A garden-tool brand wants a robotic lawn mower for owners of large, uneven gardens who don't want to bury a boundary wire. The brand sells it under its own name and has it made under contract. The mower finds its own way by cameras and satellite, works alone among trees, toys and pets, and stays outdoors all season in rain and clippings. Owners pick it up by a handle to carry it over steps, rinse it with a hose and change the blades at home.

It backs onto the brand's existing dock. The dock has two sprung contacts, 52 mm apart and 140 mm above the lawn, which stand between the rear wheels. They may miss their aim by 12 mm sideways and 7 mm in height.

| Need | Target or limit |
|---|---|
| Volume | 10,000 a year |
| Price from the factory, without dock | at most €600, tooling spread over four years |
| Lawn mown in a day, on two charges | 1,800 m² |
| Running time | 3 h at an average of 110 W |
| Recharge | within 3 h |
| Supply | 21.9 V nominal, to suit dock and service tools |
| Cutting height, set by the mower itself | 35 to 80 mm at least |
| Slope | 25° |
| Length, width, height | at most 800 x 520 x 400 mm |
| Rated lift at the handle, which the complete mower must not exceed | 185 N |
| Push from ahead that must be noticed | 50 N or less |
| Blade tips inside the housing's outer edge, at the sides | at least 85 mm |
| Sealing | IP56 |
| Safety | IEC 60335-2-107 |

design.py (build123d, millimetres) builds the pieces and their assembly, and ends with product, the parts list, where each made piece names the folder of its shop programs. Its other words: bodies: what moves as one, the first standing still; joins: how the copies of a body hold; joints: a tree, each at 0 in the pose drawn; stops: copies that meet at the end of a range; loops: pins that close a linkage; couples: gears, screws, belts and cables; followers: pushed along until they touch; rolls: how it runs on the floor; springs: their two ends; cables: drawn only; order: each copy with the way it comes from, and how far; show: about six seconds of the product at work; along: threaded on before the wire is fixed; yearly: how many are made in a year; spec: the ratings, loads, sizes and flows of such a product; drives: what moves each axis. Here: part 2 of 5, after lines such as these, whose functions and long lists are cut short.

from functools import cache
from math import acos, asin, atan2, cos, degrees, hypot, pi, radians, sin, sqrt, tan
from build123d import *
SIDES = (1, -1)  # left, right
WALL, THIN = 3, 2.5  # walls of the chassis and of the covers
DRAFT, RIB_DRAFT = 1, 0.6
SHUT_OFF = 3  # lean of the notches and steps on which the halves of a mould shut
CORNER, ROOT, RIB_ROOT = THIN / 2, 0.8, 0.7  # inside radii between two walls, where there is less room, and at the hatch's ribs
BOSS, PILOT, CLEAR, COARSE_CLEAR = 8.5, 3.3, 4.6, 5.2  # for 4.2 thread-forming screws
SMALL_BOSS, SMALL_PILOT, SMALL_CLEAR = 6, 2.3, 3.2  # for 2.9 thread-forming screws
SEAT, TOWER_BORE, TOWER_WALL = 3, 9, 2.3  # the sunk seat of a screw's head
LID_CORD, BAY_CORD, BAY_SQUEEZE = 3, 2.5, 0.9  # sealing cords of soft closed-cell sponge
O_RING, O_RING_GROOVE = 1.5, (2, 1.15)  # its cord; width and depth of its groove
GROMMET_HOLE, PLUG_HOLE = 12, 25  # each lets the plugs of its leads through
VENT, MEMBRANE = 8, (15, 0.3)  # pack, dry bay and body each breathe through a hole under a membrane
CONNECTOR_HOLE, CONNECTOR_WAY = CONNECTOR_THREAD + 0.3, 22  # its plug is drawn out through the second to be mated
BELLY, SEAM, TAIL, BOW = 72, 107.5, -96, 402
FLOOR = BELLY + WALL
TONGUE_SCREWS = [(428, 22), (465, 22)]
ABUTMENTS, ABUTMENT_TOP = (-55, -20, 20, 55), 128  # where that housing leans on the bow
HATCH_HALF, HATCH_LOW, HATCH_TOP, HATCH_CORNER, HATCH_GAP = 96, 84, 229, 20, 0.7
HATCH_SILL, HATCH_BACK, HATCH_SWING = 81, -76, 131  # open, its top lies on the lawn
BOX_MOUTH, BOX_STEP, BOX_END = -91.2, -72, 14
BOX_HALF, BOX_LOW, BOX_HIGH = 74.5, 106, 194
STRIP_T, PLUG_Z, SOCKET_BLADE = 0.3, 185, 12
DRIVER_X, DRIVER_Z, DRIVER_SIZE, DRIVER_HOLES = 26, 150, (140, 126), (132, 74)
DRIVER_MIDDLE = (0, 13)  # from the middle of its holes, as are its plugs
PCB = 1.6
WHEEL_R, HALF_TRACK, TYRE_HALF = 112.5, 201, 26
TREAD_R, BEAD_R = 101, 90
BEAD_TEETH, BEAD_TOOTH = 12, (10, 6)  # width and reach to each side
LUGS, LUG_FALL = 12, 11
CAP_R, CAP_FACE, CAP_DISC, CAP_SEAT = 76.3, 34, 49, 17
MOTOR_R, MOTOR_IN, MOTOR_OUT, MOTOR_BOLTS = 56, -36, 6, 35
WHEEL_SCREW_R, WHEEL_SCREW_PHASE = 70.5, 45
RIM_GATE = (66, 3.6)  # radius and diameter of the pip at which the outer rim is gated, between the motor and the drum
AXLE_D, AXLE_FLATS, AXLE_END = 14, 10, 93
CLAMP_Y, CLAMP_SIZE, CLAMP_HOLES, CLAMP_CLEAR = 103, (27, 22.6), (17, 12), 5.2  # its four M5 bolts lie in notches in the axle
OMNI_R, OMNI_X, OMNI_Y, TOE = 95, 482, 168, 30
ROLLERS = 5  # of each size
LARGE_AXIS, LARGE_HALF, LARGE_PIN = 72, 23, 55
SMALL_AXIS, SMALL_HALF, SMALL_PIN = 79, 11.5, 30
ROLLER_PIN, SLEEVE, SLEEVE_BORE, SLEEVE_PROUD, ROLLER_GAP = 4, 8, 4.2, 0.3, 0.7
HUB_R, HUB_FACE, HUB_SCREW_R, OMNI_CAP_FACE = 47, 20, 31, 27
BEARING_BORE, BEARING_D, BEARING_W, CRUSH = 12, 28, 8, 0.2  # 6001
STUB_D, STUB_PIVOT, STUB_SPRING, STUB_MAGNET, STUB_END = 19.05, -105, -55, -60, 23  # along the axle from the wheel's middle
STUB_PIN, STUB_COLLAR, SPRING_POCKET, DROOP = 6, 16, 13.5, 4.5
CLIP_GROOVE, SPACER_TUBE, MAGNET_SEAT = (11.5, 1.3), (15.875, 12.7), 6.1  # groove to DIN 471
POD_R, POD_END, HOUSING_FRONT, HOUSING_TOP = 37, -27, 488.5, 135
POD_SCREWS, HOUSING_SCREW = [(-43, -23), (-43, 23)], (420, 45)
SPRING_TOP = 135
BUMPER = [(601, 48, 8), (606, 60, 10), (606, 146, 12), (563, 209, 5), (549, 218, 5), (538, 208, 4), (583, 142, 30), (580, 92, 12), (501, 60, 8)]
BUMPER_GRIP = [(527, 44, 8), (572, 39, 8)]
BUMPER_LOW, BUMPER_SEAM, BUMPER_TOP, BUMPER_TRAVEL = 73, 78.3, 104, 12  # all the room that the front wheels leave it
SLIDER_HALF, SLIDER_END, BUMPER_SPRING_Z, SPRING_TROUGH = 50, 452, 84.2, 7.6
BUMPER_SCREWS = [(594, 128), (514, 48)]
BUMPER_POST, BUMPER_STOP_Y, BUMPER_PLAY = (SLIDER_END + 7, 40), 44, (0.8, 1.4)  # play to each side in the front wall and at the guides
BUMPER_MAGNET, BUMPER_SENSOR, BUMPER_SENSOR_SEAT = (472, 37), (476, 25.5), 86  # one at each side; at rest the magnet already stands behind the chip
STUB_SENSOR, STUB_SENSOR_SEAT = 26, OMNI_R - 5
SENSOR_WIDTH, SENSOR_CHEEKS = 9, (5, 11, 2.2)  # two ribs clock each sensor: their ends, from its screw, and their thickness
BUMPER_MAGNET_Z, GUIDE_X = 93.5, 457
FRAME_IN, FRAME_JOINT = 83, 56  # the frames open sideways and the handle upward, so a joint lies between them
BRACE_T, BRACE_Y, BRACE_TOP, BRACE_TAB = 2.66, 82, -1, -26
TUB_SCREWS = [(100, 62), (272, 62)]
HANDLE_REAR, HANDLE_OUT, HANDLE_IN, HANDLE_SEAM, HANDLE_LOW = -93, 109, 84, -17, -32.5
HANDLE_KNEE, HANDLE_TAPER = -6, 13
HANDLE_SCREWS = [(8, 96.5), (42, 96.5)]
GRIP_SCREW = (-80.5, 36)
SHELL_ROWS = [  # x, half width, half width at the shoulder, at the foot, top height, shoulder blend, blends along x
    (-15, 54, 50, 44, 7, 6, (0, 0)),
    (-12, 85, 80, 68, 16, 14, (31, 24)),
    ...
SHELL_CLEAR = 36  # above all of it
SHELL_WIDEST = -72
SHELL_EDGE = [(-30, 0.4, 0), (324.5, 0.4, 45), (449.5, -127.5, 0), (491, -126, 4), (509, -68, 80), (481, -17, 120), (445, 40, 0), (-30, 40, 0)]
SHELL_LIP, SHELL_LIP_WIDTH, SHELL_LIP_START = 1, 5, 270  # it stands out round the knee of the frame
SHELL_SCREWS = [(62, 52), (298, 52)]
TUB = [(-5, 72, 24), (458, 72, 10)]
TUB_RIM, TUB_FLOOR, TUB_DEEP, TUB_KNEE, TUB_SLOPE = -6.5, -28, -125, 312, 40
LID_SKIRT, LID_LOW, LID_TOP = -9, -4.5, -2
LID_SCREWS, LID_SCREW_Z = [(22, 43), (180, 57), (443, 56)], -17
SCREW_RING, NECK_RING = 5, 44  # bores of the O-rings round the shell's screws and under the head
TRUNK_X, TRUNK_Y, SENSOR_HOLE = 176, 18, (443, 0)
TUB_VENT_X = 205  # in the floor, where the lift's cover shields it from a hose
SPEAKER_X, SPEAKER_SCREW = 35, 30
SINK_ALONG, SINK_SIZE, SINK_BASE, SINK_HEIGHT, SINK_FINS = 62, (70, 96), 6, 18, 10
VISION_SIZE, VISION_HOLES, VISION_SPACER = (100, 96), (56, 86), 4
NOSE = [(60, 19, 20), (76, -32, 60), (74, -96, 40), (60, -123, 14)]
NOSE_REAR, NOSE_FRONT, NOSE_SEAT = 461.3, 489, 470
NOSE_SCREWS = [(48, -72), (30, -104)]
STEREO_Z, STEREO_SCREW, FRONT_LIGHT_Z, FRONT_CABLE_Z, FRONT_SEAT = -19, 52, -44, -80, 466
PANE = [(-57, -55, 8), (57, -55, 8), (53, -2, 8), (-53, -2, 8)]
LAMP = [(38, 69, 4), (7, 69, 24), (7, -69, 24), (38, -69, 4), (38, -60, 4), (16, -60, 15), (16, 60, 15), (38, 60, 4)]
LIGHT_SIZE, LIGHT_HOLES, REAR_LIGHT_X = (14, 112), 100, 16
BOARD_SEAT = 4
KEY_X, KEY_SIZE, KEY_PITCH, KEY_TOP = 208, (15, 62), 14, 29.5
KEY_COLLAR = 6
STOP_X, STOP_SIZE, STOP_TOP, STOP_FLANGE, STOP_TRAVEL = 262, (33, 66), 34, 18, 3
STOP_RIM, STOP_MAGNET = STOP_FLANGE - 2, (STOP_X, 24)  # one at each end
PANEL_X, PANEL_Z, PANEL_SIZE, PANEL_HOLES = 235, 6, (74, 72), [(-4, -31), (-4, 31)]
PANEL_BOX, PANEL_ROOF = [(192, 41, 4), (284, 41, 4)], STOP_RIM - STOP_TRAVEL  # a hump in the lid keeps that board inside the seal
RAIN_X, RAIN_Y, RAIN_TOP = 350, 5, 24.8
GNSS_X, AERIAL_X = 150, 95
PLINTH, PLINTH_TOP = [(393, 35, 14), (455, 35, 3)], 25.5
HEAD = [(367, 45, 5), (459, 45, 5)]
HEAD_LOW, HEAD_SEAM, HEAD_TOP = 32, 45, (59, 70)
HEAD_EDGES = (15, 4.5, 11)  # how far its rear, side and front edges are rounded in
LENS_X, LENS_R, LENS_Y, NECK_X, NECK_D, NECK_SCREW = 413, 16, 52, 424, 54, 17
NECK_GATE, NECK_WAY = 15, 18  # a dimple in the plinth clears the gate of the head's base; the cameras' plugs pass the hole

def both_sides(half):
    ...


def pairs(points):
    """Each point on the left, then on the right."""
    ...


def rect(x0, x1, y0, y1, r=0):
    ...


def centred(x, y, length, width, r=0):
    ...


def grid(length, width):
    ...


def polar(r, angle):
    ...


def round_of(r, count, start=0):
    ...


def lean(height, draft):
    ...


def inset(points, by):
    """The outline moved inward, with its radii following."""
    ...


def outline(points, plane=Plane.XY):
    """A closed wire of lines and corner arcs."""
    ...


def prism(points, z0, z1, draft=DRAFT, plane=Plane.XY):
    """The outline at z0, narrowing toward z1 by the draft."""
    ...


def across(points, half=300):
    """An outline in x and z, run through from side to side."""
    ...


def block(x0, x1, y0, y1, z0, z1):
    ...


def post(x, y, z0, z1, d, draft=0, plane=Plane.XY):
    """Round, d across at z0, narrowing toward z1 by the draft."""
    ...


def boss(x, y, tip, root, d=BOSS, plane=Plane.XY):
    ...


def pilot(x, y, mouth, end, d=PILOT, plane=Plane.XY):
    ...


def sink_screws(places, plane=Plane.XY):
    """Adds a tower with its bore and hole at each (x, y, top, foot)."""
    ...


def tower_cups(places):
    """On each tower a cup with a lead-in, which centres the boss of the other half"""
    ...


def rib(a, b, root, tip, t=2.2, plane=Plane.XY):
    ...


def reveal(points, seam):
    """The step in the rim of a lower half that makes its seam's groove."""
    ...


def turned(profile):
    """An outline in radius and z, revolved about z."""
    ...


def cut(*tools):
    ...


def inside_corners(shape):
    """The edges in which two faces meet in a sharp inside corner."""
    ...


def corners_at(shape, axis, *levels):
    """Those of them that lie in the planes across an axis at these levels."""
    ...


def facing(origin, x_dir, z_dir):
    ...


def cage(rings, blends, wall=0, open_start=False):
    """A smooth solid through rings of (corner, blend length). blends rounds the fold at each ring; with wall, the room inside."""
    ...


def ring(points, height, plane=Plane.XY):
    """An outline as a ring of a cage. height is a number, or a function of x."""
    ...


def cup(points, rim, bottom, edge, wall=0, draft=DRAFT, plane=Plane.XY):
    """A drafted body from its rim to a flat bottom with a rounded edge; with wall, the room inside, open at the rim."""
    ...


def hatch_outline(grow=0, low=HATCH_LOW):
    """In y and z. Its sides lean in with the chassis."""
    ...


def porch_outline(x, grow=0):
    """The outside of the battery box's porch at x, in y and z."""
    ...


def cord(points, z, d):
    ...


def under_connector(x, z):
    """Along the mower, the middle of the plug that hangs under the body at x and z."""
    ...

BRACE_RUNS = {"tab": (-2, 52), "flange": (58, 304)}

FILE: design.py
def handle_body(levels, blends, wall=0, short=0):
    """levels: z, and how far the outside and the inside are drawn in."""
    rings = []
    for z, outside, inside in levels:
        end = FRAME_JOINT - 0.4 - short - lean(z - HANDLE_SEAM, DRAFT)
        outer = both_sides([(end, HANDLE_OUT - outside, 0), (HANDLE_KNEE, HANDLE_OUT - outside, 150), (HANDLE_REAR + outside, HANDLE_OUT - HANDLE_TAPER - 0.86 * outside, 48 - outside)])
        inner = both_sides([(end, HANDLE_IN + inside, 0), (HANDLE_KNEE, HANDLE_IN + inside, 125), (HANDLE_REAR + 25 - inside, HANDLE_IN - 0.73 * HANDLE_TAPER + 0.86 * inside, 23 + inside)])
        rings.append(ring(outer + inner[::-1], z))
    return cage(rings, blends, wall, open_start=True)


def handle_top_body(wall=0):
    if not wall:
        return handle_body([(HANDLE_SEAM, 0, 0), (-14.5, 0.1, 0.05), (-6, 7, 0.2), (0, 22.5, 0.5)], [0, 1, 2, 0])
    levels = [(HANDLE_SEAM - 1, wall, wall), (-14.5 - 0.4 * wall, 0.1 + wall, wall + 0.05), (-6 - 0.8 * wall, 7 + 0.6 * wall, wall + 0.2), (-1 - wall, 20 - 0.2 * wall, wall + 0.4)]
    return handle_body(levels, [0, 1, 2, 0], short=wall)


def handle_base_body(wall=0):
    return handle_body([(HANDLE_SEAM, 0, 0), (HANDLE_LOW + 4, 0.3, 0.3), (HANDLE_LOW, 4, 3)], [0, 2, 0], wall)


def handle_towers():
    return [(x, y, BRACE_TAB, HANDLE_LOW) for x, y in pairs([*HANDLE_SCREWS, GRIP_SCREW])]


def brace_notches():
    x0 = BRACE_RUNS["tab"][0]
    return [prism(rect(x0 - 0.8, FRAME_JOINT + 2, *sorted((side * (HANDLE_IN - 6), side * (HANDLE_OUT - 4)))), HANDLE_SEAM + 1, BRACE_TAB) for side in SIDES]


def make_handle_top():
    feet = [(x, y, BRACE_TAB + BRACE_T) for x, y in pairs(HANDLE_SCREWS)] + [(x, y, BRACE_TAB) for x, y in pairs([GRIP_SCREW])]
    under = block(HANDLE_REAR, FRAME_JOINT, -HANDLE_OUT, HANDLE_OUT, HANDLE_LOW, HANDLE_SEAM)
    inside, room = (handle_top_body(depth) + under for depth in (THIN / 2, THIN + 0.2))
    with BuildPart() as part:
        add(handle_top_body())
        cut(handle_top_body(THIN))
        fillet(corners_at(part.part, Axis.Z, -1 - THIN), CORNER)
        add([boss(x, y, z, 0) & inside for x, y, z in feet])
        cut(*[pilot(x, y, z, 0) & room for x, y, z in feet])
    return part.part


def make_handle_base():
    with BuildPart() as part:
        add(handle_base_body())
        cut(handle_base_body(THIN), *brace_notches())
        sink_screws(handle_towers())
        add(tower_cups([place for place in handle_towers() if place[0] == GRIP_SCREW[0]]))
    return part.part


# ---------------------------------------------------------------- body, in its own sloping frame


@cache
def tube(wall=0):
    """The silver body before its edges are cut."""
    rings = []
    for x, half, shoulder, foot, top, blend, _ in SHELL_ROWS:
        tail = tan(radians(2)) * (x < 0)
        side = [(foot, -140, 0), (half - 0.7, -100, 26), (half, SHELL_WIDEST, 0), (half - 1.2, -26, 10), (shoulder, top - 4, blend), (0, top + 0.5, 30)]
        rings.append([(Vector(px, y, z), b) for px, y, z, b in both_sides([(x + tail * z, y, z, b) for y, z, b in side])])
    return cage(rings, [row[-1] for row in SHELL_ROWS], wall)


def key_outline(grow=0):
    return inset(centred(KEY_X, 0, *KEY_SIZE, 5), -grow)


def stop_outline(grow=0):
    return inset(centred(STOP_X, 0, *STOP_SIZE, 11), -grow)


def rain_outline(grow=0):
    return inset(centred(RAIN_X, 0, 11, 22, 5), -grow)


def shell_lip():
    edge, raised = SHELL_EDGE[:3], inset(SHELL_EDGE, SHELL_LIP_WIDTH)
    band = across([(SHELL_LIP_START - 8, edge[0][1] - 1, 0), (SHELL_LIP_START + 32, raised[1][1], 0), (*raised[1][:2], 48), (*raised[2][:2], 0), (SHELL_LIP_START, edge[2][1], 0)])
    return tube(-SHELL_LIP) & band & block(0, 500, -100, 100, SHELL_WIDEST, SHELL_CLEAR)


def make_top_shell():
    inside, top = tube(THIN / 2), SHELL_CLEAR
    with BuildPart() as part:
        add([tube(), shell_lip()])
        cut(tube(THIN))
        add(across(SHELL_EDGE), mode=Mode.INTERSECT)
        # Guide of the stop button and bosses
        add([prism(stop_outline(2.3), STOP_FLANGE, top, -DRAFT) & inside] + [boss(x, y, LID_TOP, top) & inside for x, y in pairs(SHELL_SCREWS)])
        cut(*[pilot(x, y, LID_TOP, top) & tube(THIN + 0.2) for x, y in pairs(SHELL_SCREWS)], *shell_openings())
    return part.part


def shell_openings():
    """For the stop button, the keys, the rain sensor, the lamp and the head's plinth."""
    plinth = both_sides([(PLINTH[0][0] - 0.5, 36, 14), (480, 36, 0)])
    outlines = [(stop_outline(0.45), STOP_FLANGE - 1), (key_outline(0.3), 23), (rain_outline(0.2), 23), (inset(LAMP, -0.6), 8), (plinth, 10)]
    return [prism(points, low, SHELL_CLEAR, RIB_DRAFT) for points, low in outlines]


def make_lamp_cover():
    with BuildPart() as part:
        add((prism(LAMP, 8, SHELL_CLEAR, RIB_DRAFT) & tube()) - tube(THIN + 1))
        add((prism(inset(LAMP, -2.5), 8, SHELL_CLEAR) & tube(THIN + 0.1)) - tube(THIN + 1.8))
    return part.part


def make_key_strip():
    """Four silicone keys, each with a plunger over its switch. Its skirt is stretched over a collar of the lid, and the shell presses it onto its flange."""
    foot, top = PANEL_ROOF, KEY_TOP
    with BuildPart() as part:
        add(cup(key_outline(), top - 7, top, 1))
        add([prism(key_outline(2), foot, top - 3.1), prism(key_outline(4), foot, foot + 1.5)])
        cut(prism(key_outline(-0.2), foot - 1, top - 7.5), prism(key_outline(-1.6), top - 8, top - 2))
        add([boss(KEY_X, (k - 1.5) * KEY_PITCH, PANEL_Z + PCB + 2.2, top - 1, 6) for k in range(4)])
        cut(*[block(KEY_X - 9, KEY_X + 9, k * KEY_PITCH - 0.4, k * KEY_PITCH + 0.4, top - 0.4, top + 1) for k in (-1, 0, 1)])
    return part.part


def stop_body(wall=0):
    return cup(stop_outline(), STOP_RIM, STOP_TOP, 4.5, wall, RIB_DRAFT)


def make_stop_button():
    magnets = pairs([STOP_MAGNET])
    with BuildPart() as part:
        add(stop_body())
        add(prism(stop_outline(2), STOP_RIM, STOP_FLANGE, 0))
        cut(stop_body(2))
        # Peg of the spring and stems of the two magnets
        add([boss(STOP_X, 0, STOP_TOP - 7, STOP_TOP - 1, 6), *[boss(x, y, STOP_RIM, STOP_TOP - 1, 8.6) for x, y in magnets]])
        cut(pilot(STOP_X, 0, STOP_TOP - 7, STOP_TOP - 2, 3), *[post(x, y, STOP_RIM, STOP_RIM + 3, MAGNET_SEAT) for x, y in magnets])
        cut(*[pilot(x, y, STOP_RIM + 2, STOP_TOP - 2, 4.6) for x, y in magnets])
    return part.part


SLOPE = Plane(  # on the slanted back of the nose, z pointing into the tub
    (TUB_KNEE + polar(SINK_ALONG, TUB_SLOPE)[0], 0, TUB_FLOOR - polar(SINK_ALONG, TUB_SLOPE)[1]),
    (cos(radians(TUB_SLOPE)), 0, -sin(radians(TUB_SLOPE))),
    (sin(radians(TUB_SLOPE)), 0, cos(radians(TUB_SLOPE))),
)
TUB_FRONT = TUB[1][0]


def tub_body(wall=0):
    heel = TUB_KNEE + (TUB_FLOOR - TUB_DEEP) / tan(radians(TUB_SLOPE))
    side = [(-20, 20, 0), (-20, TUB_RIM - 2, 0), (11, TUB_FLOOR, 6), (TUB_KNEE, TUB_FLOOR, 12), (heel, TUB_DEEP, 8), (500, TUB_DEEP, 0), (500, 20, 0)]
    return prism(inset(both_sides(TUB), wall), TUB_RIM + bool(wall), TUB_DEEP - 5) & across(inset(side, wall))


def tub_towers():
    return [(x, y, LID_LOW, TUB_FLOOR) for x, y in pairs(SHELL_SCREWS)] + [(x, y, LID_SCREW_Z, TUB_FLOOR if x < TUB_KNEE else TUB_DEEP) for x, y in pairs(LID_SCREWS)]


def front_bosses():
    """y, z, tip, boss and pilot on the tub's front wall."""
    large = [(side * y, z, NOSE_SEAT, BOSS, PILOT) for side in SIDES for y, z in NOSE_SCREWS]
    return large + [(side * y, z, FRONT_SEAT, SMALL_BOSS, SMALL_PILOT) for side in SIDES for y, z in ((STEREO_SCREW, STEREO_Z), (LIGHT_HOLES / 2, FRONT_LIGHT_Z))]


def sink_openings():
    """Cored along the pull, through the slanted wall: a window for the compute module and four slots for screws."""
    along, through = polar(1, TUB_SLOPE)
    sizes = [(0, 0, 46, 60, 3), *[(x, y, 3.4, 3.4, 1.6) for x, y in grid(*VISION_HOLES)]]
    middles = [SLOPE.from_local_coords((x, y, THIN / 2)) for x, y, *_ in sizes]
    return [prism(centred(p.X, p.Y, length * along + THIN * through, width, r), p.Z - length / 2 - 3, p.Z + length / 2 + 3, 0) for p, (_, _, length, width, r) in zip(middles, sizes)]


def front_cable_way(reach=TUB_FRONT + 1):
    return post(0, FRONT_CABLE_Z, TUB_FRONT - 4, reach, GROMMET_HOLE, 0, Plane.YZ)


def make_body_tub():
    blind = pairs(TUB_SCREWS) + pairs([(SPEAKER_X, SPEAKER_SCREW)])
    with BuildPart() as part:
        add(tub_body())
        cut(tub_body(THIN))
        fillet(inside_corners(part.part), CORNER)
        sink_screws(tub_towers())
        add([boss(x, y, TUB_FLOOR + 15, TUB_FLOOR + 1) for x, y in blind])
        add([rib((x, -70.5), (x, 70.5), TUB_FLOOR + 1, TUB_FLOOR + 8) for x in (82, 150, 225)])
        add([boss(y, z, tip, TUB_FRONT - 2.2, d, Plane.YZ) for y, z, tip, d, _ in front_bosses()])
        cut(*[pilot(x, y, TUB_FLOOR, TUB_FLOOR + 12.8) for x, y in blind], *[pilot(y, z, tip, TUB_FRONT - 1.6 if d == PILOT else TUB_FRONT - 1, d, Plane.YZ) for y, z, tip, _, d in front_bosses()])
        cut(*sink_openings(), front_cable_way(), post(SPEAKER_X, 0, TUB_FLOOR, TUB_FLOOR + THIN, 32), post(TUB_VENT_X, 0, TUB_FLOOR, TUB_FLOOR + THIN, VENT))
        cut(*[post(x, y, LID_LOW - O_RING_GROOVE[1], LID_LOW, SCREW_RING + O_RING + O_RING_GROOVE[0]) for x, y in pairs(SHELL_SCREWS)])
        cut(post(TRUNK_X, TRUNK_Y, TUB_FLOOR, TUB_FLOOR + THIN, CONNECTOR_HOLE), post(*SENSOR_HOLE, TUB_DEEP, TUB_DEEP + THIN, CONNECTOR_HOLE))
    return part.part


def make_body_seal():
    with BuildPart() as part:
        add(cord(inset(both_sides(TUB), THIN / 2), (LID_LOW + TUB_RIM) / 2, LID_CORD))
    return part.part


def plinth_room(wall):
    return prism(inset(both_sides(PLINTH), wall), LID_LOW - 1, PLINTH_TOP - wall)


def panel_room(wall):
    return prism(inset(both_sides(PANEL_BOX), wall), LID_LOW - 1, PANEL_ROOF - wall)


def panel_screws():
    return [(PANEL_X + x, y) for x, y in PANEL_HOLES]


def lid_small_bosses():
    return [(REAR_LIGHT_X, side * LIGHT_HOLES / 2) for side in SIDES] + [(GNSS_X, side * 34) for side in SIDES]


def lid_cable_holes():
    return [(REAR_LIGHT_X + 18, 0), (AERIAL_X + 20, 0)]


def make_body_lid():
    """Seals the tub, and carries lights, keys, aerials and the head under the silver shell"""
    rim, (width, depth) = both_sides(TUB), O_RING_GROOVE
    with BuildPart() as part:
        add(prism(inset(rim, -2.7), LID_SKIRT, LID_TOP))
        cut(prism(inset(rim, -0.45), LID_SKIRT - 1, LID_LOW))
        add(prism(inset(rim, THIN + 0.35), LID_LOW + 0.5, LID_SKIRT) - prism(inset(rim, THIN + 2), LID_SKIRT - 1, LID_LOW + 1))
        add([prism(both_sides(PLINTH), LID_TOP - 1, PLINTH_TOP), prism(both_sides(PANEL_BOX), LID_TOP - 1, PANEL_ROOF), prism(rain_outline(), LID_TOP - 1, RAIN_TOP)])
        cut(plinth_room(THIN), panel_room(THIN), prism(rain_outline(-1.8), LID_LOW - 1, RAIN_TOP - 5))
        fillet(corners_at(part.part, Axis.Z, LID_TOP, PANEL_ROOF - THIN, PLINTH_TOP - THIN), CORNER)
        add([boss(x, y, LID_SCREW_Z, LID_LOW + 1) for x, y in pairs(LID_SCREWS)] + [boss(x, y, BOARD_SEAT, LID_TOP - 1, SMALL_BOSS) for x, y in lid_small_bosses()])
        add([boss(x, y, LID_LOW - 2, LID_LOW + 0.5, SMALL_BOSS) for x, y in lid_small_bosses()])
        cut(*[pilot(x, y, LID_SCREW_Z, LID_LOW + 0.3) for x, y in pairs(LID_SCREWS)], *[pilot(x, y, BOARD_SEAT, LID_LOW - 0.4, SMALL_PILOT) for x, y in lid_small_bosses()])
        # The hump: blind bosses of the panel board, the slot of the keys in its collar, and the peg of the stop button's spring
        add([boss(x, y, tip, PANEL_ROOF - 1, SMALL_BOSS) for x, y in panel_screws() for tip in (PANEL_Z + PCB, PANEL_ROOF + 5)] + [boss(STOP_X, 0, PANEL_ROOF + 4, PANEL_ROOF - 1, 6)])
        cut(*[pilot(x, y, PANEL_Z + PCB, PANEL_ROOF + 3.4, SMALL_PILOT) for x, y in panel_screws()], pilot(STOP_X, 0, PANEL_ROOF + 4, PANEL_ROOF, 3))
        add(prism(key_outline(0.1), PANEL_ROOF - 1, PANEL_ROOF + KEY_COLLAR))
        cut(prism(key_outline(-2), PANEL_ROOF - THIN - 0.1, PANEL_ROOF + KEY_COLLAR, -RIB_DRAFT), *[post(RAIN_X, side * RAIN_Y, RAIN_TOP - 6, RAIN_TOP, 3.06) for side in SIDES])
        cut(*[post(x, y, LID_LOW, LID_TOP, CLEAR) for x, y in pairs(SHELL_SCREWS)], *[post(x, y, LID_LOW, LID_TOP, GROMMET_HOLE) for x, y in lid_cable_holes()])
        # An O-ring round them all seals the holes under the head
        cut(*neck_holes(PLINTH_TOP - THIN, PLINTH_TOP), post(NECK_X, NECK_GATE, PLINTH_TOP - 0.5, PLINTH_TOP, 7))
        cut(post(NECK_X, 0, PLINTH_TOP - depth, PLINTH_TOP, NECK_RING + O_RING + width) - post(NECK_X, 0, PLINTH_TOP - depth, PLINTH_TOP, NECK_RING + O_RING - width))
    return part.part


def neck_holes(z0, z1):
    return [post(NECK_X, 0, z0, z1, NECK_WAY), *[post(x, 0, z0, z1, CLEAR) for x in neck_screws()]]


def lens_barrel(wall=0):
    """Across the head, on its seam."""
    r, y = LENS_R - wall, LENS_Y - wall
    barrel = turned([(0, -y), (r - 0.3, -y + 0.3, 0.8), (r, -y + 9), (r, y - 9), (r - 0.3, y - 0.3, 0.8), (0, y)])
    return barrel.moved(facing((LENS_X, 0, HEAD_SEAM), (1, 0, 0), (0, 1, 0)))


def head_half(rim, flat, blend, wall):
    """From the seam to its flat roof or floor, whose height is a number, or a function of x."""
    (rear, half, _), (front, _, _) = HEAD
    back, side, fore = HEAD_EDGES
    plan, face = inset(both_sides(HEAD), wall), both_sides([(rear + back, half - side, 2), (front - fore, half - side, 2)])
    return cage([ring(plan, rim), ring(inset(plan, 0.5), flat), ring(face, flat)], [0, (blend - wall, 50), 0])


def head_top_body(wall=0):
    rear, front = HEAD_TOP
    roof = lambda x: rear + (front - rear) * (x - HEAD[0][0]) / (HEAD[1][0] - HEAD[0][0]) - wall
    return head_half(HEAD_SEAM - bool(wall), roof, 10, wall) + (lens_barrel(wall) & block(300, 500, -60, 60, HEAD_SEAM - bool(wall), 90))


def head_base_body(wall=0):
    neck = post(NECK_X, 0, HEAD_LOW + 4, PLINTH_TOP + wall, NECK_D - 2 * wall, 3)
    return head_half(HEAD_SEAM + bool(wall), HEAD_LOW + wall, 10, wall) + neck + (lens_barrel(wall) & block(300, 500, -60, 60, 0, HEAD_SEAM + bool(wall)))


def head_reveal():
    return reveal(both_sides(HEAD), HEAD_SEAM) - block(LENS_X - LENS_R - 0.5, LENS_X + LENS_R + 0.5, -60, 60, 0, 90)


def lens_bores():
    return [post(LENS_X, HEAD_SEAM, side * (LENS_Y - 4), side * (LENS_Y + 1), 25.2, 0, Plane.XZ) for side in SIDES]


def neck_screws():
    return [NECK_X + side * NECK_SCREW for side in SIDES]


def make_head_top():
    with BuildPart() as part:
        add(head_top_body())
        cut(head_top_body(2), *lens_bores())
        add([boss(x, 0, HEAD_SEAM, HEAD_TOP[1]) & head_top_body(1) for x in neck_screws()])
        cut(*[pilot(x, 0, HEAD_SEAM, HEAD_TOP[1]) & head_top_body(2.2) for x in neck_screws()])
    return part.part


def make_head_base():
    plan = both_sides(HEAD)
    lip = prism(inset(plan, 2.15), HEAD_SEAM, HEAD_SEAM + 2, 3) + (prism(inset(plan, 1.4), HEAD_SEAM, HEAD_LOW + 1) & head_base_body(1))
    with BuildPart() as part:
        add(head_base_body())
        cut(head_base_body(2), *lens_bores(), head_reveal())
        # A lip locates the top, and takes the sealant that bonds it
        add(lip - [prism(inset(plan, 3.4), HEAD_SEAM + 3, HEAD_LOW), prism(centred(LENS_X, 0, 2 * LENS_R - 3, 2 * LENS_Y), HEAD_SEAM + 3, HEAD_LOW)])
        add([boss(x, 0, HEAD_SEAM, PLINTH_TOP + 1) for x in neck_screws()])
        fillet(corners_at(part.part, Axis.Z, PLINTH_TOP + 2), ROOT)
        cut(*neck_holes(PLINTH_TOP, PLINTH_TOP + 2), *[post(x, 0, PLINTH_TOP + 2, HEAD_SEAM, CLEAR, -RIB_DRAFT) for x in neck_screws()])
    return part.part


def nose_body(wall=0):
    return cup([*NOSE, *[(-y, z, r) for y, z, r in reversed(NOSE)]], NOSE_REAR, NOSE_FRONT, 8, wall, 2, Plane.YZ)


def nose_towers():
    return [(side * y, z, NOSE_SEAT, NOSE_FRONT) for side in SIDES for y, z in NOSE_SCREWS]


def make_camera_housing():
    with BuildPart() as part:
        add(nose_body())
        cut(nose_body(THIN))
        # Rebate of the pane, with openings for the stereo pair and the front light
        add(prism(inset(PANE, -2), NOSE_FRONT - 1, NOSE_FRONT - 4.5, DRAFT, Plane.YZ))
        cut(prism(inset(PANE, -0.2), NOSE_FRONT - 2.1, NOSE_FRONT + 1, 0, Plane.YZ))
        cut(*[prism(centred(0, z, 96, height, 4), NOSE_FRONT - 5, NOSE_FRONT, 0, Plane.YZ) for z, height in ((STEREO_Z, 22), (FRONT_LIGHT_Z, 9))])
        sink_screws(nose_towers(), Plane.YZ)
    return part.part


def make_transparent_cover():
    with BuildPart() as part:
        add(prism(PANE, NOSE_FRONT - 2, NOSE_FRONT, 0, Plane.YZ))
    return part.part


def make_speaker_cover():
    with BuildPart() as part:
        with BuildSketch():
            RectangleRounded(44, 2 * SPEAKER_SCREW + 14, 10)
            with GridLocations(5, 1, 6, 1):
                SlotOverall(28, 2.4, rotation=90, mode=Mode.SUBTRACT)
            with GridLocations(1, 2 * SPEAKER_SCREW, 1, 2):
                Circle(CLEAR / 2, mode=Mode.SUBTRACT)
        extrude(amount=2)
    return part.part


def sink_section():
    """Across the fins, in y and z: they hang from the base."""
    half, pitch = SINK_SIZE[1] / 2, 7.6
    points = [(-half, -SINK_BASE), (-half, 0), (half, 0), (half, -SINK_BASE)]
    for k in range(SINK_FINS):
        y = ((SINK_FINS - 1) / 2 - k) * pitch
        points += [(y + 1.5, -SINK_BASE), (y + 0.9, -SINK_HEIGHT), (y - 0.9, -SINK_HEIGHT), (y - 1.5, -SINK_BASE)]
    return points


def make_heat_sink():
    with BuildPart() as part:
        with BuildSketch(Plane.YZ):
            Polygon(*sink_section(), align=None)
        extrude(amount=SINK_SIZE[0] / 2, both=True)
        with GridLocations(*VISION_HOLES, 2, 2):
            Hole(3 / 2)
    return part.part


def board(size, holes, middle=(0, 0)):
    with BuildPart() as part:
        with BuildSketch():
            with Locations(middle):
                Rectangle(*size)
            with Locations(*holes):
                Circle(SMALL_CLEAR / 2, mode=Mode.SUBTRACT)
        extrude(amount=PCB)
    return part.part


def make_driver_board():
    return board(DRIVER_SIZE, grid(*DRIVER_HOLES) + [(side * SOCKET_BLADE, PLUG_Z - DRIVER_Z) for side in SIDES], DRIVER_MIDDLE)


def make_vision_board():
    return board(VISION_SIZE, grid(*VISION_HOLES))


def make_panel_board():
    return board(PANEL_SIZE, PANEL_HOLES)


def make_light_board():
    return board(LIGHT_SIZE, [(0, side * LIGHT_HOLES / 2) for side in SIDES])


# ---------------------------------------------------------------- rear wheels

LUG_LINE = [(7, 25.6), (3.5, 13), (-6, 1)]  # along the tread and across it, from the shoulder to the crown


def tread_plane(angle):
    """x along the tread, y across it, z outward."""
    return Plane((0, 0, 0), (*polar(1, angle + 90), 0), (*polar(1, angle), 0))


def lug_angles(side):
    return [(k + (side < 0) / 2) * 360 / LUGS for k in range(LUGS)]


def lug(side, angle):
    rings = []
    for r, half, short, fall in ((TREAD_R - 6, 6, 0, 0), (WHEEL_R + 0.6, 1.8, 2.5, LUG_FALL)):
        (a, edge), (b, middle), (c, crown) = LUG_LINE
        edge, crown = edge - short, crown + short
        fin = [(a - half, edge, 0), (b - half, middle, 22), (c - half, crown, 0), (c + half, crown, 0), (b + half, middle, 22), (a + half, edge, 0)]
        plane = Plane(tread_plane(angle).offset(r).location * Rot(-side * fall, 0, 0))
        rings.append(outline([(x, side * y, bend) for x, y, bend in fin], plane))
    return Solid.make_loft(rings, ruled=True)


def lug_root(side, angle):
    """The blend in which a lug runs out along the shoulder."""
    levels = [(TREAD_R - 6, [(-10, 14), (17, 22), (17, 25.4), (-8, 25.4)]), (TREAD_R + 1, [(-8, 18), (3, 22), (3, 24.4), (-6, 24.4)]), (TREAD_R + 7, [(-5.5, 20), (-3.5, 21), (-3.5, 23.2), (-4.5, 23.2)])]
    return Solid.make_loft([outline([(x, side * y) for x, y in points], tread_plane(angle + 6).offset(r)) for r, points in levels], ruled=True)

def bead_teeth(side, play=0):
    """They carry the torque from the rims to the tyre; with play, their notches"""
    width, reach = BEAD_TOOTH
    tooth = prism(inset(rect(BEAD_R - 3 - 10 * play, BEAD_R + 2, -width / 2, width / 2), -play), 0, side * (reach + play), 3)
    return [tooth.rotate(Axis.Z, (k + 0.5) * 360 / BEAD_TEETH) for k in range(BEAD_TEETH)]


def make_tyre():
    shoulder = [(BEAD_R + 0.4, TYRE_HALF, 0), (TREAD_R - 1.5, TYRE_HALF, 3), (TREAD_R, 12, 0)]
    sipes = [angle + 13 + 2.9 * k for angle in lug_angles(1) for k in range(6)]
    with BuildPart() as part:
        add(turned([(BEAD_R - 0.4, 0, 0), *both_sides(shoulder)]))
        # Fine grooves in both shoulders, between the lugs
        groove = [(TREAD_R + 1, 14), (TREAD_R - 0.9, 16), (TREAD_R - 2.4, TYRE_HALF - 2), (TREAD_R - 4, TYRE_HALF + 1), (TREAD_R + 1, TYRE_HALF + 1)]
        cut(*[prism([(r, side * z) for r, z in groove], -0.6, 0.6, 0, Plane.XZ).rotate(Axis.Z, angle + (side < 0) * 180 / LUGS) for side in SIDES for angle in sipes])
        add([lug(side, angle) + lug_root(side, angle) for side in SIDES for angle in lug_angles(side)])
        add(bead_teeth(1) + bead_teeth(-1))
    return part.part


def drum(side):
    """The half of the rim that lies under the tyre."""
    return [(BEAD_R - 3, side * (TYRE_HALF - 4), CORNER), (BEAD_R - 2.4, side * 0.05), (BEAD_R - 0.1, side * 0.05), (BEAD_R + 0.7, side * (TYRE_HALF - 3)), (BEAD_R + 0.7, side * (TYRE_HALF - 0.6))]


def wheel_screws():
    return round_of(WHEEL_SCREW_R, 4, WHEEL_SCREW_PHASE)


def make_outer_rim():
    web = MOTOR_OUT + WALL
    section = [*drum(1), (CAP_R + 2.5, 31.5, 1), (CAP_R + 0.7, 31.5), (CAP_R + 0.3, web), (20.1, web), (20.1, MOTOR_OUT), (CAP_R + 2.8, MOTOR_OUT, CORNER + 1), (CAP_R + 3.3, 27.5, CORNER)]
    with BuildPart() as part:
        add(turned(section))
        cut(*bead_teeth(1, 0.1))
        under_face = turned([(0, 0), (BEAD_R, 0), (BEAD_R, 23.5), (CAP_R, 30.5), (0, 30.5)])
        add([rib(polar(CAP_R + 2, a), polar(BEAD_R - 1.5, a), 30, MOTOR_OUT + 0.5, 2.4) & under_face for a in range(0, 360, 30)])
        add([rib(polar(23, a), polar(CAP_R + 1.5, a), web - 1, web + 7) for a in range(WHEEL_SCREW_PHASE + 22, 360 + WHEEL_SCREW_PHASE, 45)])
        cut(*[post(x, y, MOTOR_OUT, web, CLEAR) for x, y in wheel_screws()], *[post(x, y, MOTOR_OUT, web, 5.4) for x, y in round_of(MOTOR_BOLTS, 4, WHEEL_SCREW_PHASE)])
        fillet(corners_at(part.part, Axis.Z, web), CORNER)
        add(post(RIM_GATE[0], 0, drum(1)[1][1], web - 1, RIM_GATE[1], -DRAFT))
    return part.part


def rim_towers():
    return [(x, y, MOTOR_OUT, 1 - TYRE_HALF) for x, y in wheel_screws()]


def make_inner_rim():
    face, eye = 1 - TYRE_HALF, MOTOR_R + 1
    section = [*drum(-1), (BEAD_R - 5, face - 0.4), (BEAD_R - 6, face), (eye + 0.2, face), (eye, face + 9), (eye + 2.2, face + 9), (eye + 2.5, face + WALL)]
    with BuildPart() as part:
        add(turned(section))
        cut(*bead_teeth(-1, 0.1))
        sink_screws(rim_towers())
        fillet(corners_at(part.part, Axis.Z, face + WALL), CORNER)
        cut(*[post(x, y, face, face + 2, 14, 45) for x, y in wheel_screws()], turned([(BEAD_R - 9, face - 1), (BEAD_R - 8.5, face + 0.6), (BEAD_R - 8, face + 0.6), (BEAD_R - 7.5, face - 1)]))
    return part.part


def dished(centre, rim, face, floor, seat, wall, vanes):
    """A hub cap's outside or, with wall, the room under it: a flat centre in a round trough that two curved vanes bridge."""
    trough, lip = rim - centre, face - 1.5
    plain = [(0, seat), (0, face), (centre, face, 1), (centre + 0.2 * trough, floor, 0.16 * trough), (centre + 0.6 * trough, floor, 0.3 * trough), (rim - 1.8, lip, 0.5), (rim - 0.2, lip), (rim, seat)]
    raised = [(centre + 0.2 * trough, seat + 0.5), (centre + 0.12 * trough, floor), (centre + 0.36 * trough, lip - 0.6, 0.12 * trough), (rim - 1, lip - 2.5), (rim - 1, seat + 0.5)]
    if wall:
        plain = [(0, seat - 1), *[(min(r, rim - wall - 0.2), z - wall, *rest) for r, z, *rest in plain[1:5]], (rim - wall - 1.4, lip - 1.6 * wall - 0.5, wall / 2), (rim - wall, seat - 1)]
        plain[2:4] = [(centre - 0.7 * wall, face - wall, wall / 2), (plain[3][0] - 0.5 * wall, floor - wall, plain[3][2])]
        raised = [(centre + 0.2 * trough + wall, seat - 0.5), (centre + 0.12 * trough + wall, floor - wall - 0.5), (centre + 0.36 * trough + 0.5 * wall, lip - 0.6 - wall, 0.1 * trough), (rim - wall - 1, lip - 2.4 - wall, wall / 2), (rim - wall - 0.8, seat - 0.5)]
    body, band = turned(plain), turned(raised)
    for start, end in vanes:
        sector = [(*polar(centre - 2, start), 0), (*polar(centre + trough / 2, start - 1), trough * 0.6), (*polar(rim + 3, start + 7), 0), (*polar(rim * 1.5, (start + end) / 2), 0), (*polar(rim + 3, end + 7), 0), (*polar(centre + trough / 2, end - 1), trough * 0.6), (*polar(centre - 2, end), 0)]
        body += band & prism(inset(sector, wall), seat - 2, face + 1, 3)
    return body


def hub_cap_body(wall=0):
    return dished(CAP_DISC, CAP_R, CAP_FACE, 24, CAP_SEAT, wall, [(37, 130), (217, 310)])


def screwed_cap(body, room, r, angles, tip, seat, pilot_end):
    """Hollow, with a circle of bosses that reach down from its underside to tip."""
    feet, roots = ([post(r, 0, seat + 0.5, end, 8.2, draft).rotate(Axis.Z, angle) for angle in angles] for end, draft in ((tip, 0.55), (seat + 20, -0.55)))
    with BuildPart() as part:
        add([body, *feet])
        cut(room - (feet + roots))
        cut(*[pilot(*polar(r, angle), tip, pilot_end) for angle in angles])
    return part.part


def make_hub_cap():
    return screwed_cap(hub_cap_body(), hub_cap_body(2.2), WHEEL_SCREW_R, range(WHEEL_SCREW_PHASE, 360, 90), MOTOR_OUT + WALL, CAP_SEAT, 25)


def make_hub_motor_rotor():
    with BuildPart() as part:
        add(turned([(AXLE_D / 2 + 0.1, MOTOR_IN), (30, MOTOR_IN), (36, MOTOR_IN + 5), (MOTOR_R - 6, MOTOR_IN + 5), (MOTOR_R - 5, MOTOR_IN + 2), (MOTOR_R, MOTOR_IN + 2, 1), (MOTOR_R, MOTOR_OUT, 2), (20, MOTOR_OUT), (20, MOTOR_OUT + 3, 0.5), (0, MOTOR_OUT + 3), (0, 3), (AXLE_D / 2 + 0.1, 3)]))
        cut(post(0, 0, MOTOR_IN + 9, MOTOR_OUT - 11, 2 * MOTOR_R - 12), *[post(x, y, MOTOR_OUT, MOTOR_OUT - 9, 5) for x, y in round_of(MOTOR_BOLTS, 4, WHEEL_SCREW_PHASE)])
    return part.part


def make_hub_motor_stator():
    end, shoulder = AXLE_END - HALF_TRACK, 122 - HALF_TRACK
    with BuildPart() as part:
        add([post(0, 0, end, 2.8, AXLE_D), post(0, 0, MOTOR_IN + 9.5, MOTOR_OUT - 11.5, 2 * MOTOR_R - 13)])
        cut(*[block(-10, 10, *sorted((side * AXLE_FLATS / 2, side * 10)), end, shoulder) for side in SIDES], post(0, 0, end, MOTOR_IN + 12, 7))
        # The clamp's bolts lie in four notches, which set track and toe and keep the axle in
        cut(*[post(x, CLAMP_Y + z - HALF_TRACK, -AXLE_D, AXLE_D, CLAMP_CLEAR, 0, Plane.XZ) for x, z in grid(*CLAMP_HOLES)])
    return part.part


# ---------------------------------------------------------------- omni wheels: z runs outward along the axle

ROLLER_STEP = 360 / ROLLERS
LARGE_ANGLES = [-90 + k * ROLLER_STEP for k in range(ROLLERS)]
SMALL_ANGLES = [angle + ROLLER_STEP / 2 for angle in LARGE_ANGLES]


def on_rim(radius, angle):
    """A roller's place: z along its pin, x outward."""
    return facing((*polar(radius, angle), 0), (*polar(1, angle), 0), (*polar(1, angle + 90), 0))


def roller_pockets(axis, half, reach=0):
    """The cored ends of a roller."""
    outer, depth = sqrt(OMNI_R**2 - half**2) - axis - 3.6, half - 2.5
    section = [(SLEEVE / 2 + 2, half + 1 + reach), (SLEEVE / 2 + 2, half + 1), (SLEEVE / 2 + 2.5, half - depth), (outer - 0.5, half - depth), (outer, half + 1), (outer, half + 1 + reach)]
    return [turned([(r, side * z) for r, z in section[slice(None) if reach else slice(1, 5)]]) for side in SIDES]


def roller(axis, half, grooves):
    """A barrel whose outline is an arc of the wheel, with ring grooves and staggered cuts."""
    end, bore = sqrt(OMNI_R**2 - half**2) - axis, SLEEVE / 2 - 0.1
    crest = lambda z: sqrt(OMNI_R**2 - z**2) - axis
    with BuildPart() as part:
        with BuildSketch(Plane.XZ):
            with BuildLine():
                Polyline((end, half), (bore + 0.3, half), (bore, half - 0.8), (bore, 0.8 - half), (bore + 0.3, -half), (end, -half))
                ThreePointArc((end, -half), (OMNI_R - axis, 0), (end, half))
            make_face()
            for z in grooves:
                Polygon((crest(z) - 1, z - 0.4), (crest(z) + 1, z - 1), (crest(z) + 1, z + 1), (crest(z) - 1, z + 0.4), align=None, mode=Mode.SUBTRACT)
        revolve(axis=Axis.Z)
        cut(*roller_pockets(axis, half))
        bands = list(zip([-half - 1, *grooves], [*grooves, half + 1]))
        for k, (z0, z1) in enumerate(bands):
            floor = min(crest(z0), crest(z1)) - 0.5
            notch = prism([(floor, 0), (floor + 3, -1.8), (floor + 3, 1.8)], z0, z1, 0)
            cut(*[notch.rotate(Axis.Z, 30 * (k % 2) + 60 * i) for i in range(6)])
    return part.part


def make_large_roller():
    return roller(LARGE_AXIS, LARGE_HALF, [-16.5, -10, -3.3, 3.3, 10, 16.5])


def make_small_roller():
    return roller(SMALL_AXIS, SMALL_HALF, [-6, 0, 6])


def sleeve(half):
    with BuildPart() as part:
        Cylinder(SLEEVE / 2, 2 * (half + SLEEVE_PROUD))
        Hole(SLEEVE_BORE / 2)
    return part.part


def make_long_sleeve():
    return sleeve(LARGE_HALF)


def make_short_sleeve():
    return sleeve(SMALL_HALF)


def beside_small(r, gap):
    """A point in the plane that stands back by gap from the end of the first small roller."""
    return polar(hypot(r, SMALL_HALF + gap), ROLLER_STEP / 2 - degrees(atan2(SMALL_HALF + gap, r)))


def knuckle():
    """Between a large roller on the x axis and the next small one."""
    t = LARGE_HALF + ROLLER_GAP
    return [(37, t), (92, t), beside_small(94, ROLLER_GAP), beside_small(62, ROLLER_GAP), (37, t + 2.9)]


def knuckle_pocket():
    """It steps back where the pins are bedded."""
    near, far = LARGE_HALF + 2.9, LARGE_HALF + 5.6
    return [(63, near), (69, near), (69, far), (92, far), beside_small(94, 4.6), beside_small(76, 4.6), beside_small(76, 2.9), beside_small(67.5, 2.9)]


def round_the_hub(points, z0, z1, draft):
    return [prism([(x, side * y) for x, y in points], z0, z1, draft).rotate(Axis.Z, angle) for angle in LARGE_ANGLES for side in SIDES]


def omni_towers():
    return [(*polar(HUB_SCREW_R, angle), 0, HUB_FACE) for angle in SMALL_ANGLES]


def omni_hub_room(wall):
    return turned([(BEARING_D / 2 + wall + 0.3, -1), (HUB_R - wall, -1), (HUB_R - wall - 0.4, HUB_FACE - wall), (BEARING_D / 2 + wall + 0.5, HUB_FACE - wall), (BEARING_D / 2 + wall + 0.3, HUB_FACE - BEARING_W - wall), (0, HUB_FACE - BEARING_W - wall), (0, -1)][1:])


def pin_beds():
    sizes = ((LARGE_AXIS, LARGE_PIN, LARGE_ANGLES), (SMALL_AXIS, SMALL_PIN, SMALL_ANGLES))
    return [post(0, 0, -length / 2 - 0.2, length / 2 + 0.2, ROLLER_PIN + 0.02).moved(on_rim(axis, angle)) for axis, length, angles in sizes for angle in angles]


def make_omni_hub():
    """One half of the hub: two close over the rollers' pins, face to face."""
    ring_r, tube_r = 77.5, 11.5
    spokes = turned([(HUB_R - 1.5, 0), (ring_r + tube_r, 0), (ring_r + tube_r - 0.1, tube_r, tube_r - 0.5), (64, tube_r, 8), (HUB_R - 1.5, HUB_FACE - 1)])
    hollow = turned([(60, -1), (ring_r + tube_r - THIN, -1), (ring_r + tube_r - THIN - 0.2, tube_r - THIN, tube_r - THIN - 0.5), (60, tube_r - THIN)])
    with BuildPart() as part:
        add(turned([(0, 0), (HUB_R, 0), (HUB_R - 0.4, HUB_FACE, 1), (0, HUB_FACE)]))
        add([wedge & spokes for wedge in round_the_hub(knuckle(), 0, HUB_FACE, RIB_DRAFT)])
        add([prism([polar(HUB_R - 1, angle - 10), polar(60.5, angle - 11), polar(60.5, angle + 11), polar(HUB_R - 1, angle + 10)], 0, THIN, 0) for angle in SMALL_ANGLES])
        cut(omni_hub_room(THIN), *[wedge & hollow for wedge in round_the_hub(knuckle_pocket(), -1, 10, DRAFT)])
        sink_screws(omni_towers())
        fillet(corners_at(part.part, Axis.Z, HUB_FACE - THIN), CORNER)
        # Seat of the 6001 bearing, with ten crush ribs, and beds of the pins
        crush_ribs = [post(x, y, HUB_FACE - BEARING_W, HUB_FACE - 1, 2) for x, y in round_of(BEARING_D / 2 + 1 - CRUSH, 2 * ROLLERS)]
        cut(post(0, 0, HUB_FACE - BEARING_W, HUB_FACE, BEARING_D - 0.06) - crush_ribs, post(0, 0, 0, HUB_FACE, BEARING_D - 4), *pin_beds())
        cut(post(0, 0, HUB_FACE, HUB_FACE - 1.6, BEARING_D + 1, 30))
    return part.part


def omni_cap_body(wall=0):
    return dished(24, HUB_R - 2, OMNI_CAP_FACE + 1, 23.4, HUB_FACE, wall, [(20, 120), (200, 300)])


def make_omni_cap():
    return screwed_cap(omni_cap_body(), omni_cap_body(1.8), HUB_SCREW_R, SMALL_ANGLES, SEAT, HUB_FACE, 21.4)


STUB_TAIL, STUB_SPRING_SEAT, STUB_MAGNET_SEAT = STUB_PIVOT - 9, STUB_D / 2 - 4, STUB_D / 2 - 3.5


def make_stub_axle():
    """It swings on a cross pin: under load it lies on its stop, and it drops only when its wheel is off the ground"""
    r, collar, journal, groove, land = STUB_D / 2, STUB_COLLAR / 2, BEARING_BORE / 2, CLIP_GROOVE[0] / 2, HUB_FACE + CLIP_GROOVE[1]
    shank = [(0, STUB_TAIL), (r, STUB_TAIL), (r, -HUB_FACE - 3), (collar, -HUB_FACE - 3), (collar, -HUB_FACE), (journal, -HUB_FACE)]
    tip = [(journal, HUB_FACE), (groove, HUB_FACE), (groove, land), (journal, land), (journal, STUB_END - 0.5), (journal - 0.5, STUB_END), (0, STUB_END)]
    with BuildPart() as part:
        add(turned(shank + tip))
        cut(post(0, STUB_PIVOT, -r - 1, r + 1, STUB_PIN - 0.02, 0, Plane.YZ))
        # A seat for the magnet on each side, for the left wheel and for the right
        cut(*[post(0, STUB_MAGNET, side * STUB_MAGNET_SEAT, side * (r + 1), MAGNET_SEAT, 0, Plane.YZ) for side in SIDES])
        cut(post(0, STUB_SPRING, -r - 1, -STUB_SPRING_SEAT, SPRING_POCKET, 0, Plane.XZ))
    return part.part


def make_bearing_spacer():
    with BuildPart() as part:
        Cylinder(SPACER_TUBE[0] / 2, 2 * (HUB_FACE - BEARING_W))
        Hole(SPACER_TUBE[1] / 2)
    return part.part


# ---------------------------------------------------------------- front axle housing and bumper


def on_axle(along, ahead=0):
    """A point in plan by the left front wheel: out along its axle, and ahead of it."""
    s, c = sin(radians(TOE)), cos(radians(TOE))
    return OMNI_X + along * s + ahead * c, OMNI_Y + along * c - ahead * s


def axle_plane(side, z=OMNI_R):
    """z out along a front axle from the wheel's middle, y up."""
    s, c = sin(radians(TOE)), cos(radians(TOE))
    return Plane((OMNI_X, side * OMNI_Y, z), (-side * c, s, 0), (s, side * c, 0))


def housing_plan():
    rear, s, c = BOW + 0.4, sin(radians(TOE)), cos(radians(TOE))
    corner = lambda x, ahead: on_axle((x - OMNI_X - ahead * c) / s, ahead)
    return both_sides([(*corner(rear, -POD_R), 6), (*on_axle(POD_END, -POD_R), 4), (*on_axle(POD_END, POD_R), 4), (*corner(HOUSING_FRONT, POD_R), 8)])


def housing_base_body(wall=0):
    return cup(housing_plan(), SEAM, FLOOR, 3.6, wall)


@cache
def housing_top_body(wall=0):
    r, low = POD_R + 0.5 - wall, SEAM - bool(wall)
    seam = [] if wall else [(r, -67.6), (r - 0.7, -67), (r, -66.4)]
    pod = turned([(0, -112 + wall), (r - 14, -112 + wall), (r, -88 + wall / 3, 20), *seam, (r, POD_END + 2), (0, POD_END + 2)])
    middle = across(inset([(BOW - 0.2, 60, 0), (BOW - 0.2, HOUSING_TOP, 26), (HOUSING_FRONT + 0.6, HOUSING_TOP, 24), (HOUSING_FRONT + 0.6, 60, 0)], wall), 109 - wall)
    return middle.fuse(*[pod.moved(axle_plane(side, SEAM).location) for side in SIDES]) & prism(inset(housing_plan(), wall), low, 150)


def housing_towers():
    return [(x, y, SEAM, FLOOR) for x, y in pairs([*[on_axle(*place) for place in POD_SCREWS], HOUSING_SCREW])]


def stub_slots(reach=POD_END + 2):
    low = OMNI_R - (POD_END - STUB_PIVOT) * tan(radians(DROOP)) - STUB_D / 2 / cos(radians(DROOP))
    half = STUB_D / 2 - 0.1
    top = half + lean(SEAM + 1 - low, SHUT_OFF)
    return [prism([(-top, SEAM + 1, 0), (-half, low, half + 0.3), (half, low, half + 0.3), (top, SEAM + 1, 0)], POD_END - 5, reach, 0, axle_plane(side, 0)) for side in SIDES]


def slider_notch(reach=HOUSING_FRONT + 2):
    return prism(rect(HOUSING_FRONT - 6, reach, -SLIDER_HALF - BUMPER_PLAY[0], SLIDER_HALF + BUMPER_PLAY[0]), BUMPER_SEAM - 0.3, SEAM + 1, -SHUT_OFF)


def pivot_ribs(root, t):
    return [rib(*pairs([on_axle(STUB_PIVOT + k * 7, ahead) for k in SIDES])[i:i + 2], root, OMNI_R, t) for i in (0, 2) for ahead in (-12.3, 12.3)]


def pivot_beds():
    return [post(0, STUB_PIVOT, -16, 16, STUB_PIN + 0.2, 0, Plane.YZ).moved(axle_plane(side).location) for side in SIDES]


def hall_sensors():
    """The place of each sensor's screw, and the way that its chip lies from it: two for the stubs, two inside the bumper's slider."""
    kinds = ((on_axle(STUB_MAGNET, STUB_SENSOR), STUB_SENSOR_SEAT, 180 - TOE), (BUMPER_SENSOR, BUMPER_SENSOR_SEAT, 90))
    return [(x, side * y, z, side * turn) for (x, y), z, turn in kinds for side in SIDES]


def sensor_cheeks(root):
    start, end, t = SENSOR_CHEEKS
    offsets = [side * (SENSOR_WIDTH + t) / 2 for side in SIDES]
    return [rib((start, out), (end, out), root, z + PCB, t).moved(Location((x, y, 0), turn)) for x, y, z, turn in hall_sensors() for out in offsets]


def make_axle_housing_base():
    root = FLOOR + WALL - 1
    with BuildPart() as part:
        add(housing_base_body())
        cut(housing_base_body(WALL), *stub_slots(), slider_notch(), reveal(housing_plan(), SEAM))
        sink_screws(housing_towers())
        # The two middle towers locate the top; the screws of the pods have coarse holes
        add(tower_cups([place for place in housing_towers() if place[0] == HOUSING_SCREW[0]]))
        cut(*[post(x, y, top - SEAT, top, COARSE_CLEAR) for x, y, top, _ in housing_towers() if x != HOUSING_SCREW[0]])
        # Pivots of the stubs; trough of the bumper's spring, its guides, the posts that it rests on and the ribs that stop it
        add(pivot_ribs(root, 4) + [rib((BOW + 2.5, side * SPRING_TROUGH), (432, side * SPRING_TROUGH), root, BUMPER_SPRING_Z + 5) for side in SIDES])
        add([boss(x, y, FLOOR + 17, root) for x, y in pairs(TONGUE_SCREWS)] + [boss(x, y, z, root, SMALL_BOSS) for x, y, z, _ in hall_sensors()] + sensor_cheeks(root))
        add([rib((GUIDE_X, side * (SLIDER_HALF + BUMPER_PLAY[1])), (GUIDE_X, side * (SLIDER_HALF + 9)), root, BUMPER_SEAM + 14, 3) for side in SIDES])
        add([boss(x, y, BUMPER_SEAM + 11, root) for x, y in pairs([BUMPER_POST])])
        add([rib((HOUSING_SCREW[0] + 5.5, side * BUMPER_STOP_Y), (SLIDER_END - BUMPER_TRAVEL, side * BUMPER_STOP_Y), root, BUMPER_SEAM + 20, 3) for side in SIDES])
        cut(*[pilot(x, y, BUMPER_SEAM + 11, root + 1, 4.4) for x, y in pairs([BUMPER_POST])])
        cut(*pivot_beds(), *[pilot(x, y, FLOOR, FLOOR + 14.5) for x, y in pairs(TONGUE_SCREWS)], *[pilot(x, y, z, z - 9, SMALL_PILOT) for x, y, z, _ in hall_sensors()])
    return part.part


def stub_stops():
    """The end wall of each pod reaches down to its stub, and bears the wheel's load"""
    return [rib(*pairs([on_axle(POD_END - WALL / 2, ahead) for ahead in (-8, 8)])[i:i + 2], SEAM + 0.5, OMNI_R + STUB_D / 2, WALL - 0.1) for i in (0, 2)]


def make_axle_housing_top():
    inside = housing_top_body(WALL / 2)
    below = inside + block(BOW, HOUSING_FRONT, -110, 110, FLOOR, SEAM)
    springs = pairs([on_axle(STUB_SPRING)])
    with BuildPart() as part:
        add(housing_top_body())
        add([rib((BOW + 0.4, y), (BOW + 14, y), SEAM, ABUTMENT_TOP, 3) for y in ABUTMENTS])
        cut(housing_top_body(WALL))
        add([boss(x, y, SEAM, 146) & inside for x, y, *_ in housing_towers()] + [leg & below for leg in pivot_ribs(146, 4.4)] + stub_stops())
        # Seats of the wheel springs, and ribs that hold the bumper and its spring down
        add([post(x, y, SPRING_TOP, 146, SPRING_POCKET, -DRAFT) & inside for x, y in springs] + [boss(x, y, SPRING_TOP - 5, SPRING_TOP + 1, 9) for x, y in springs])
        add([rib((435, 0), (439.5, 0), 136, BUMPER_SPRING_Z + 6.4, 3) & below] + [rib((450, side * 30), (480, side * 30), 136, BUMPER_TOP + 0.3, 2.6) & below for side in SIDES])
        room = housing_top_body(WALL + 0.2)
        cut(*[pilot(x, y, SEAM, 146) & room for x, y, *_ in housing_towers()], *[pilot(x, y, SPRING_TOP - 5, 141.5, 5.6) for x, y in springs])
        cut(*pivot_beds(), post(under_connector(SENSOR_HOLE[0], TUB_DEEP), 0, HOUSING_TOP - 15, HOUSING_TOP + 1, CONNECTOR_WAY, -RIB_DRAFT))
    return part.part


def bumper_plan():
    return both_sides([*[(x, y, max(r, 4.5)) for x, y, r in BUMPER], (BUMPER[-1][0], SLIDER_HALF, 1), (SLIDER_END, SLIDER_HALF, 4.5)])


def bumper_body(wall=0):
    return cup(bumper_plan(), BUMPER_SEAM, BUMPER_TOP, 3.2, wall) - prism(inset(both_sides(BUMPER_GRIP), -wall), BUMPER_SEAM - 2, BUMPER_TOP + 1, -DRAFT)


def bumper_drains(reach=530):
    return [post(side * 186, 90, reach, 562, 9, 0, Plane.YZ) for side in SIDES]


def make_bumper():
    root, magnets = BUMPER_TOP - 1, pairs([BUMPER_MAGNET])
    with BuildPart() as part:
        add(bumper_body())
        cut(bumper_body(THIN), *bumper_drains())
        # Two fins seat its spring; a slot passes the sensors' leads
        add([rib((SLIDER_END + 1.5, side * SPRING_TROUGH), (SLIDER_END - 5, side * SPRING_TROUGH), BUMPER_SEAM, BUMPER_SPRING_Z + 6) for side in SIDES])
        add([boss(x, y, BUMPER_LOW + 7, root) for x, y in pairs(BUMPER_SCREWS)] + [boss(x, y, BUMPER_MAGNET_Z, root, 9) for x, y in magnets])
        cut(*[pilot(x, y, BUMPER_LOW + 7, root - 1.5) for x, y in pairs(BUMPER_SCREWS)], prism(centred(BUMPER_SENSOR[0] - BUMPER_TRAVEL / 2, 0, BUMPER_TRAVEL + 10, 18, 2), root - 2, root + 2, 0))
        cut(*[post(x, y, BUMPER_MAGNET_Z, BUMPER_MAGNET_Z + 3, MAGNET_SEAT) for x, y in magnets], *[pilot(x, y, BUMPER_MAGNET_Z, root - 1.5, 4.6) for x, y in magnets])
    return part.part


def bumper_cover_plan():
    return [(x, y, max(r, 4.5)) for x, y, r in both_sides(BUMPER)]


def bumper_cover_body(wall=0):
    return cup(bumper_cover_plan(), BUMPER_SEAM, BUMPER_LOW, 3.2, wall, 3) - prism(inset(both_sides(BUMPER_GRIP), -wall), BUMPER_SEAM + 2, BUMPER_LOW - 1, -DRAFT)


def bumper_towers():
    return [(x, y, BUMPER_LOW + 7, BUMPER_LOW) for x, y in pairs(BUMPER_SCREWS)]


def make_bumper_cover():
    with BuildPart() as part:
        add(bumper_cover_body())
        cut(bumper_cover_body(THIN), reveal(bumper_cover_plan(), BUMPER_SEAM))
        sink_screws(bumper_towers())
        add(tower_cups(bumper_towers()))
    return part.part


# ---------------------------------------------------------------- hatch, battery box and pack: drawn in y and z, moulded along x

REAR = Plane.YZ


def box_body(wall=0):
    """wall 0 is the outside, THIN the room for hatch and pack."""
    start = BOX_MOUTH - bool(wall)
    porch = inset(hatch_outline(HATCH_GAP, HATCH_SILL + HATCH_GAP - 0.2), wall - THIN - 0.2) if wall else porch_outline(BOX_MOUTH)
    bay = inset(rect(-BOX_HALF, BOX_HALF, BOX_LOW, BOX_HIGH, 5), wall - THIN)
    step, end = BOX_STEP + THIN - wall, BOX_END + THIN - wall
    body = prism(porch, start, step, RIB_DRAFT, REAR) + prism(bay, end, BOX_STEP - 1, -0.55, REAR)
    body = body.fillet(CORNER + wall, corners_at(body, Axis.X, step))
    # Outside, the porch keeps its square edge, up to which the box's seal lies
    ends = [face for face in body.faces().filter_by(Axis.X) if face.center().X > (start if wall else step) + 1]
    return body.fillet(CORNER + THIN - wall, [edge for face in ends for edge in face.outer_wire().edges()])
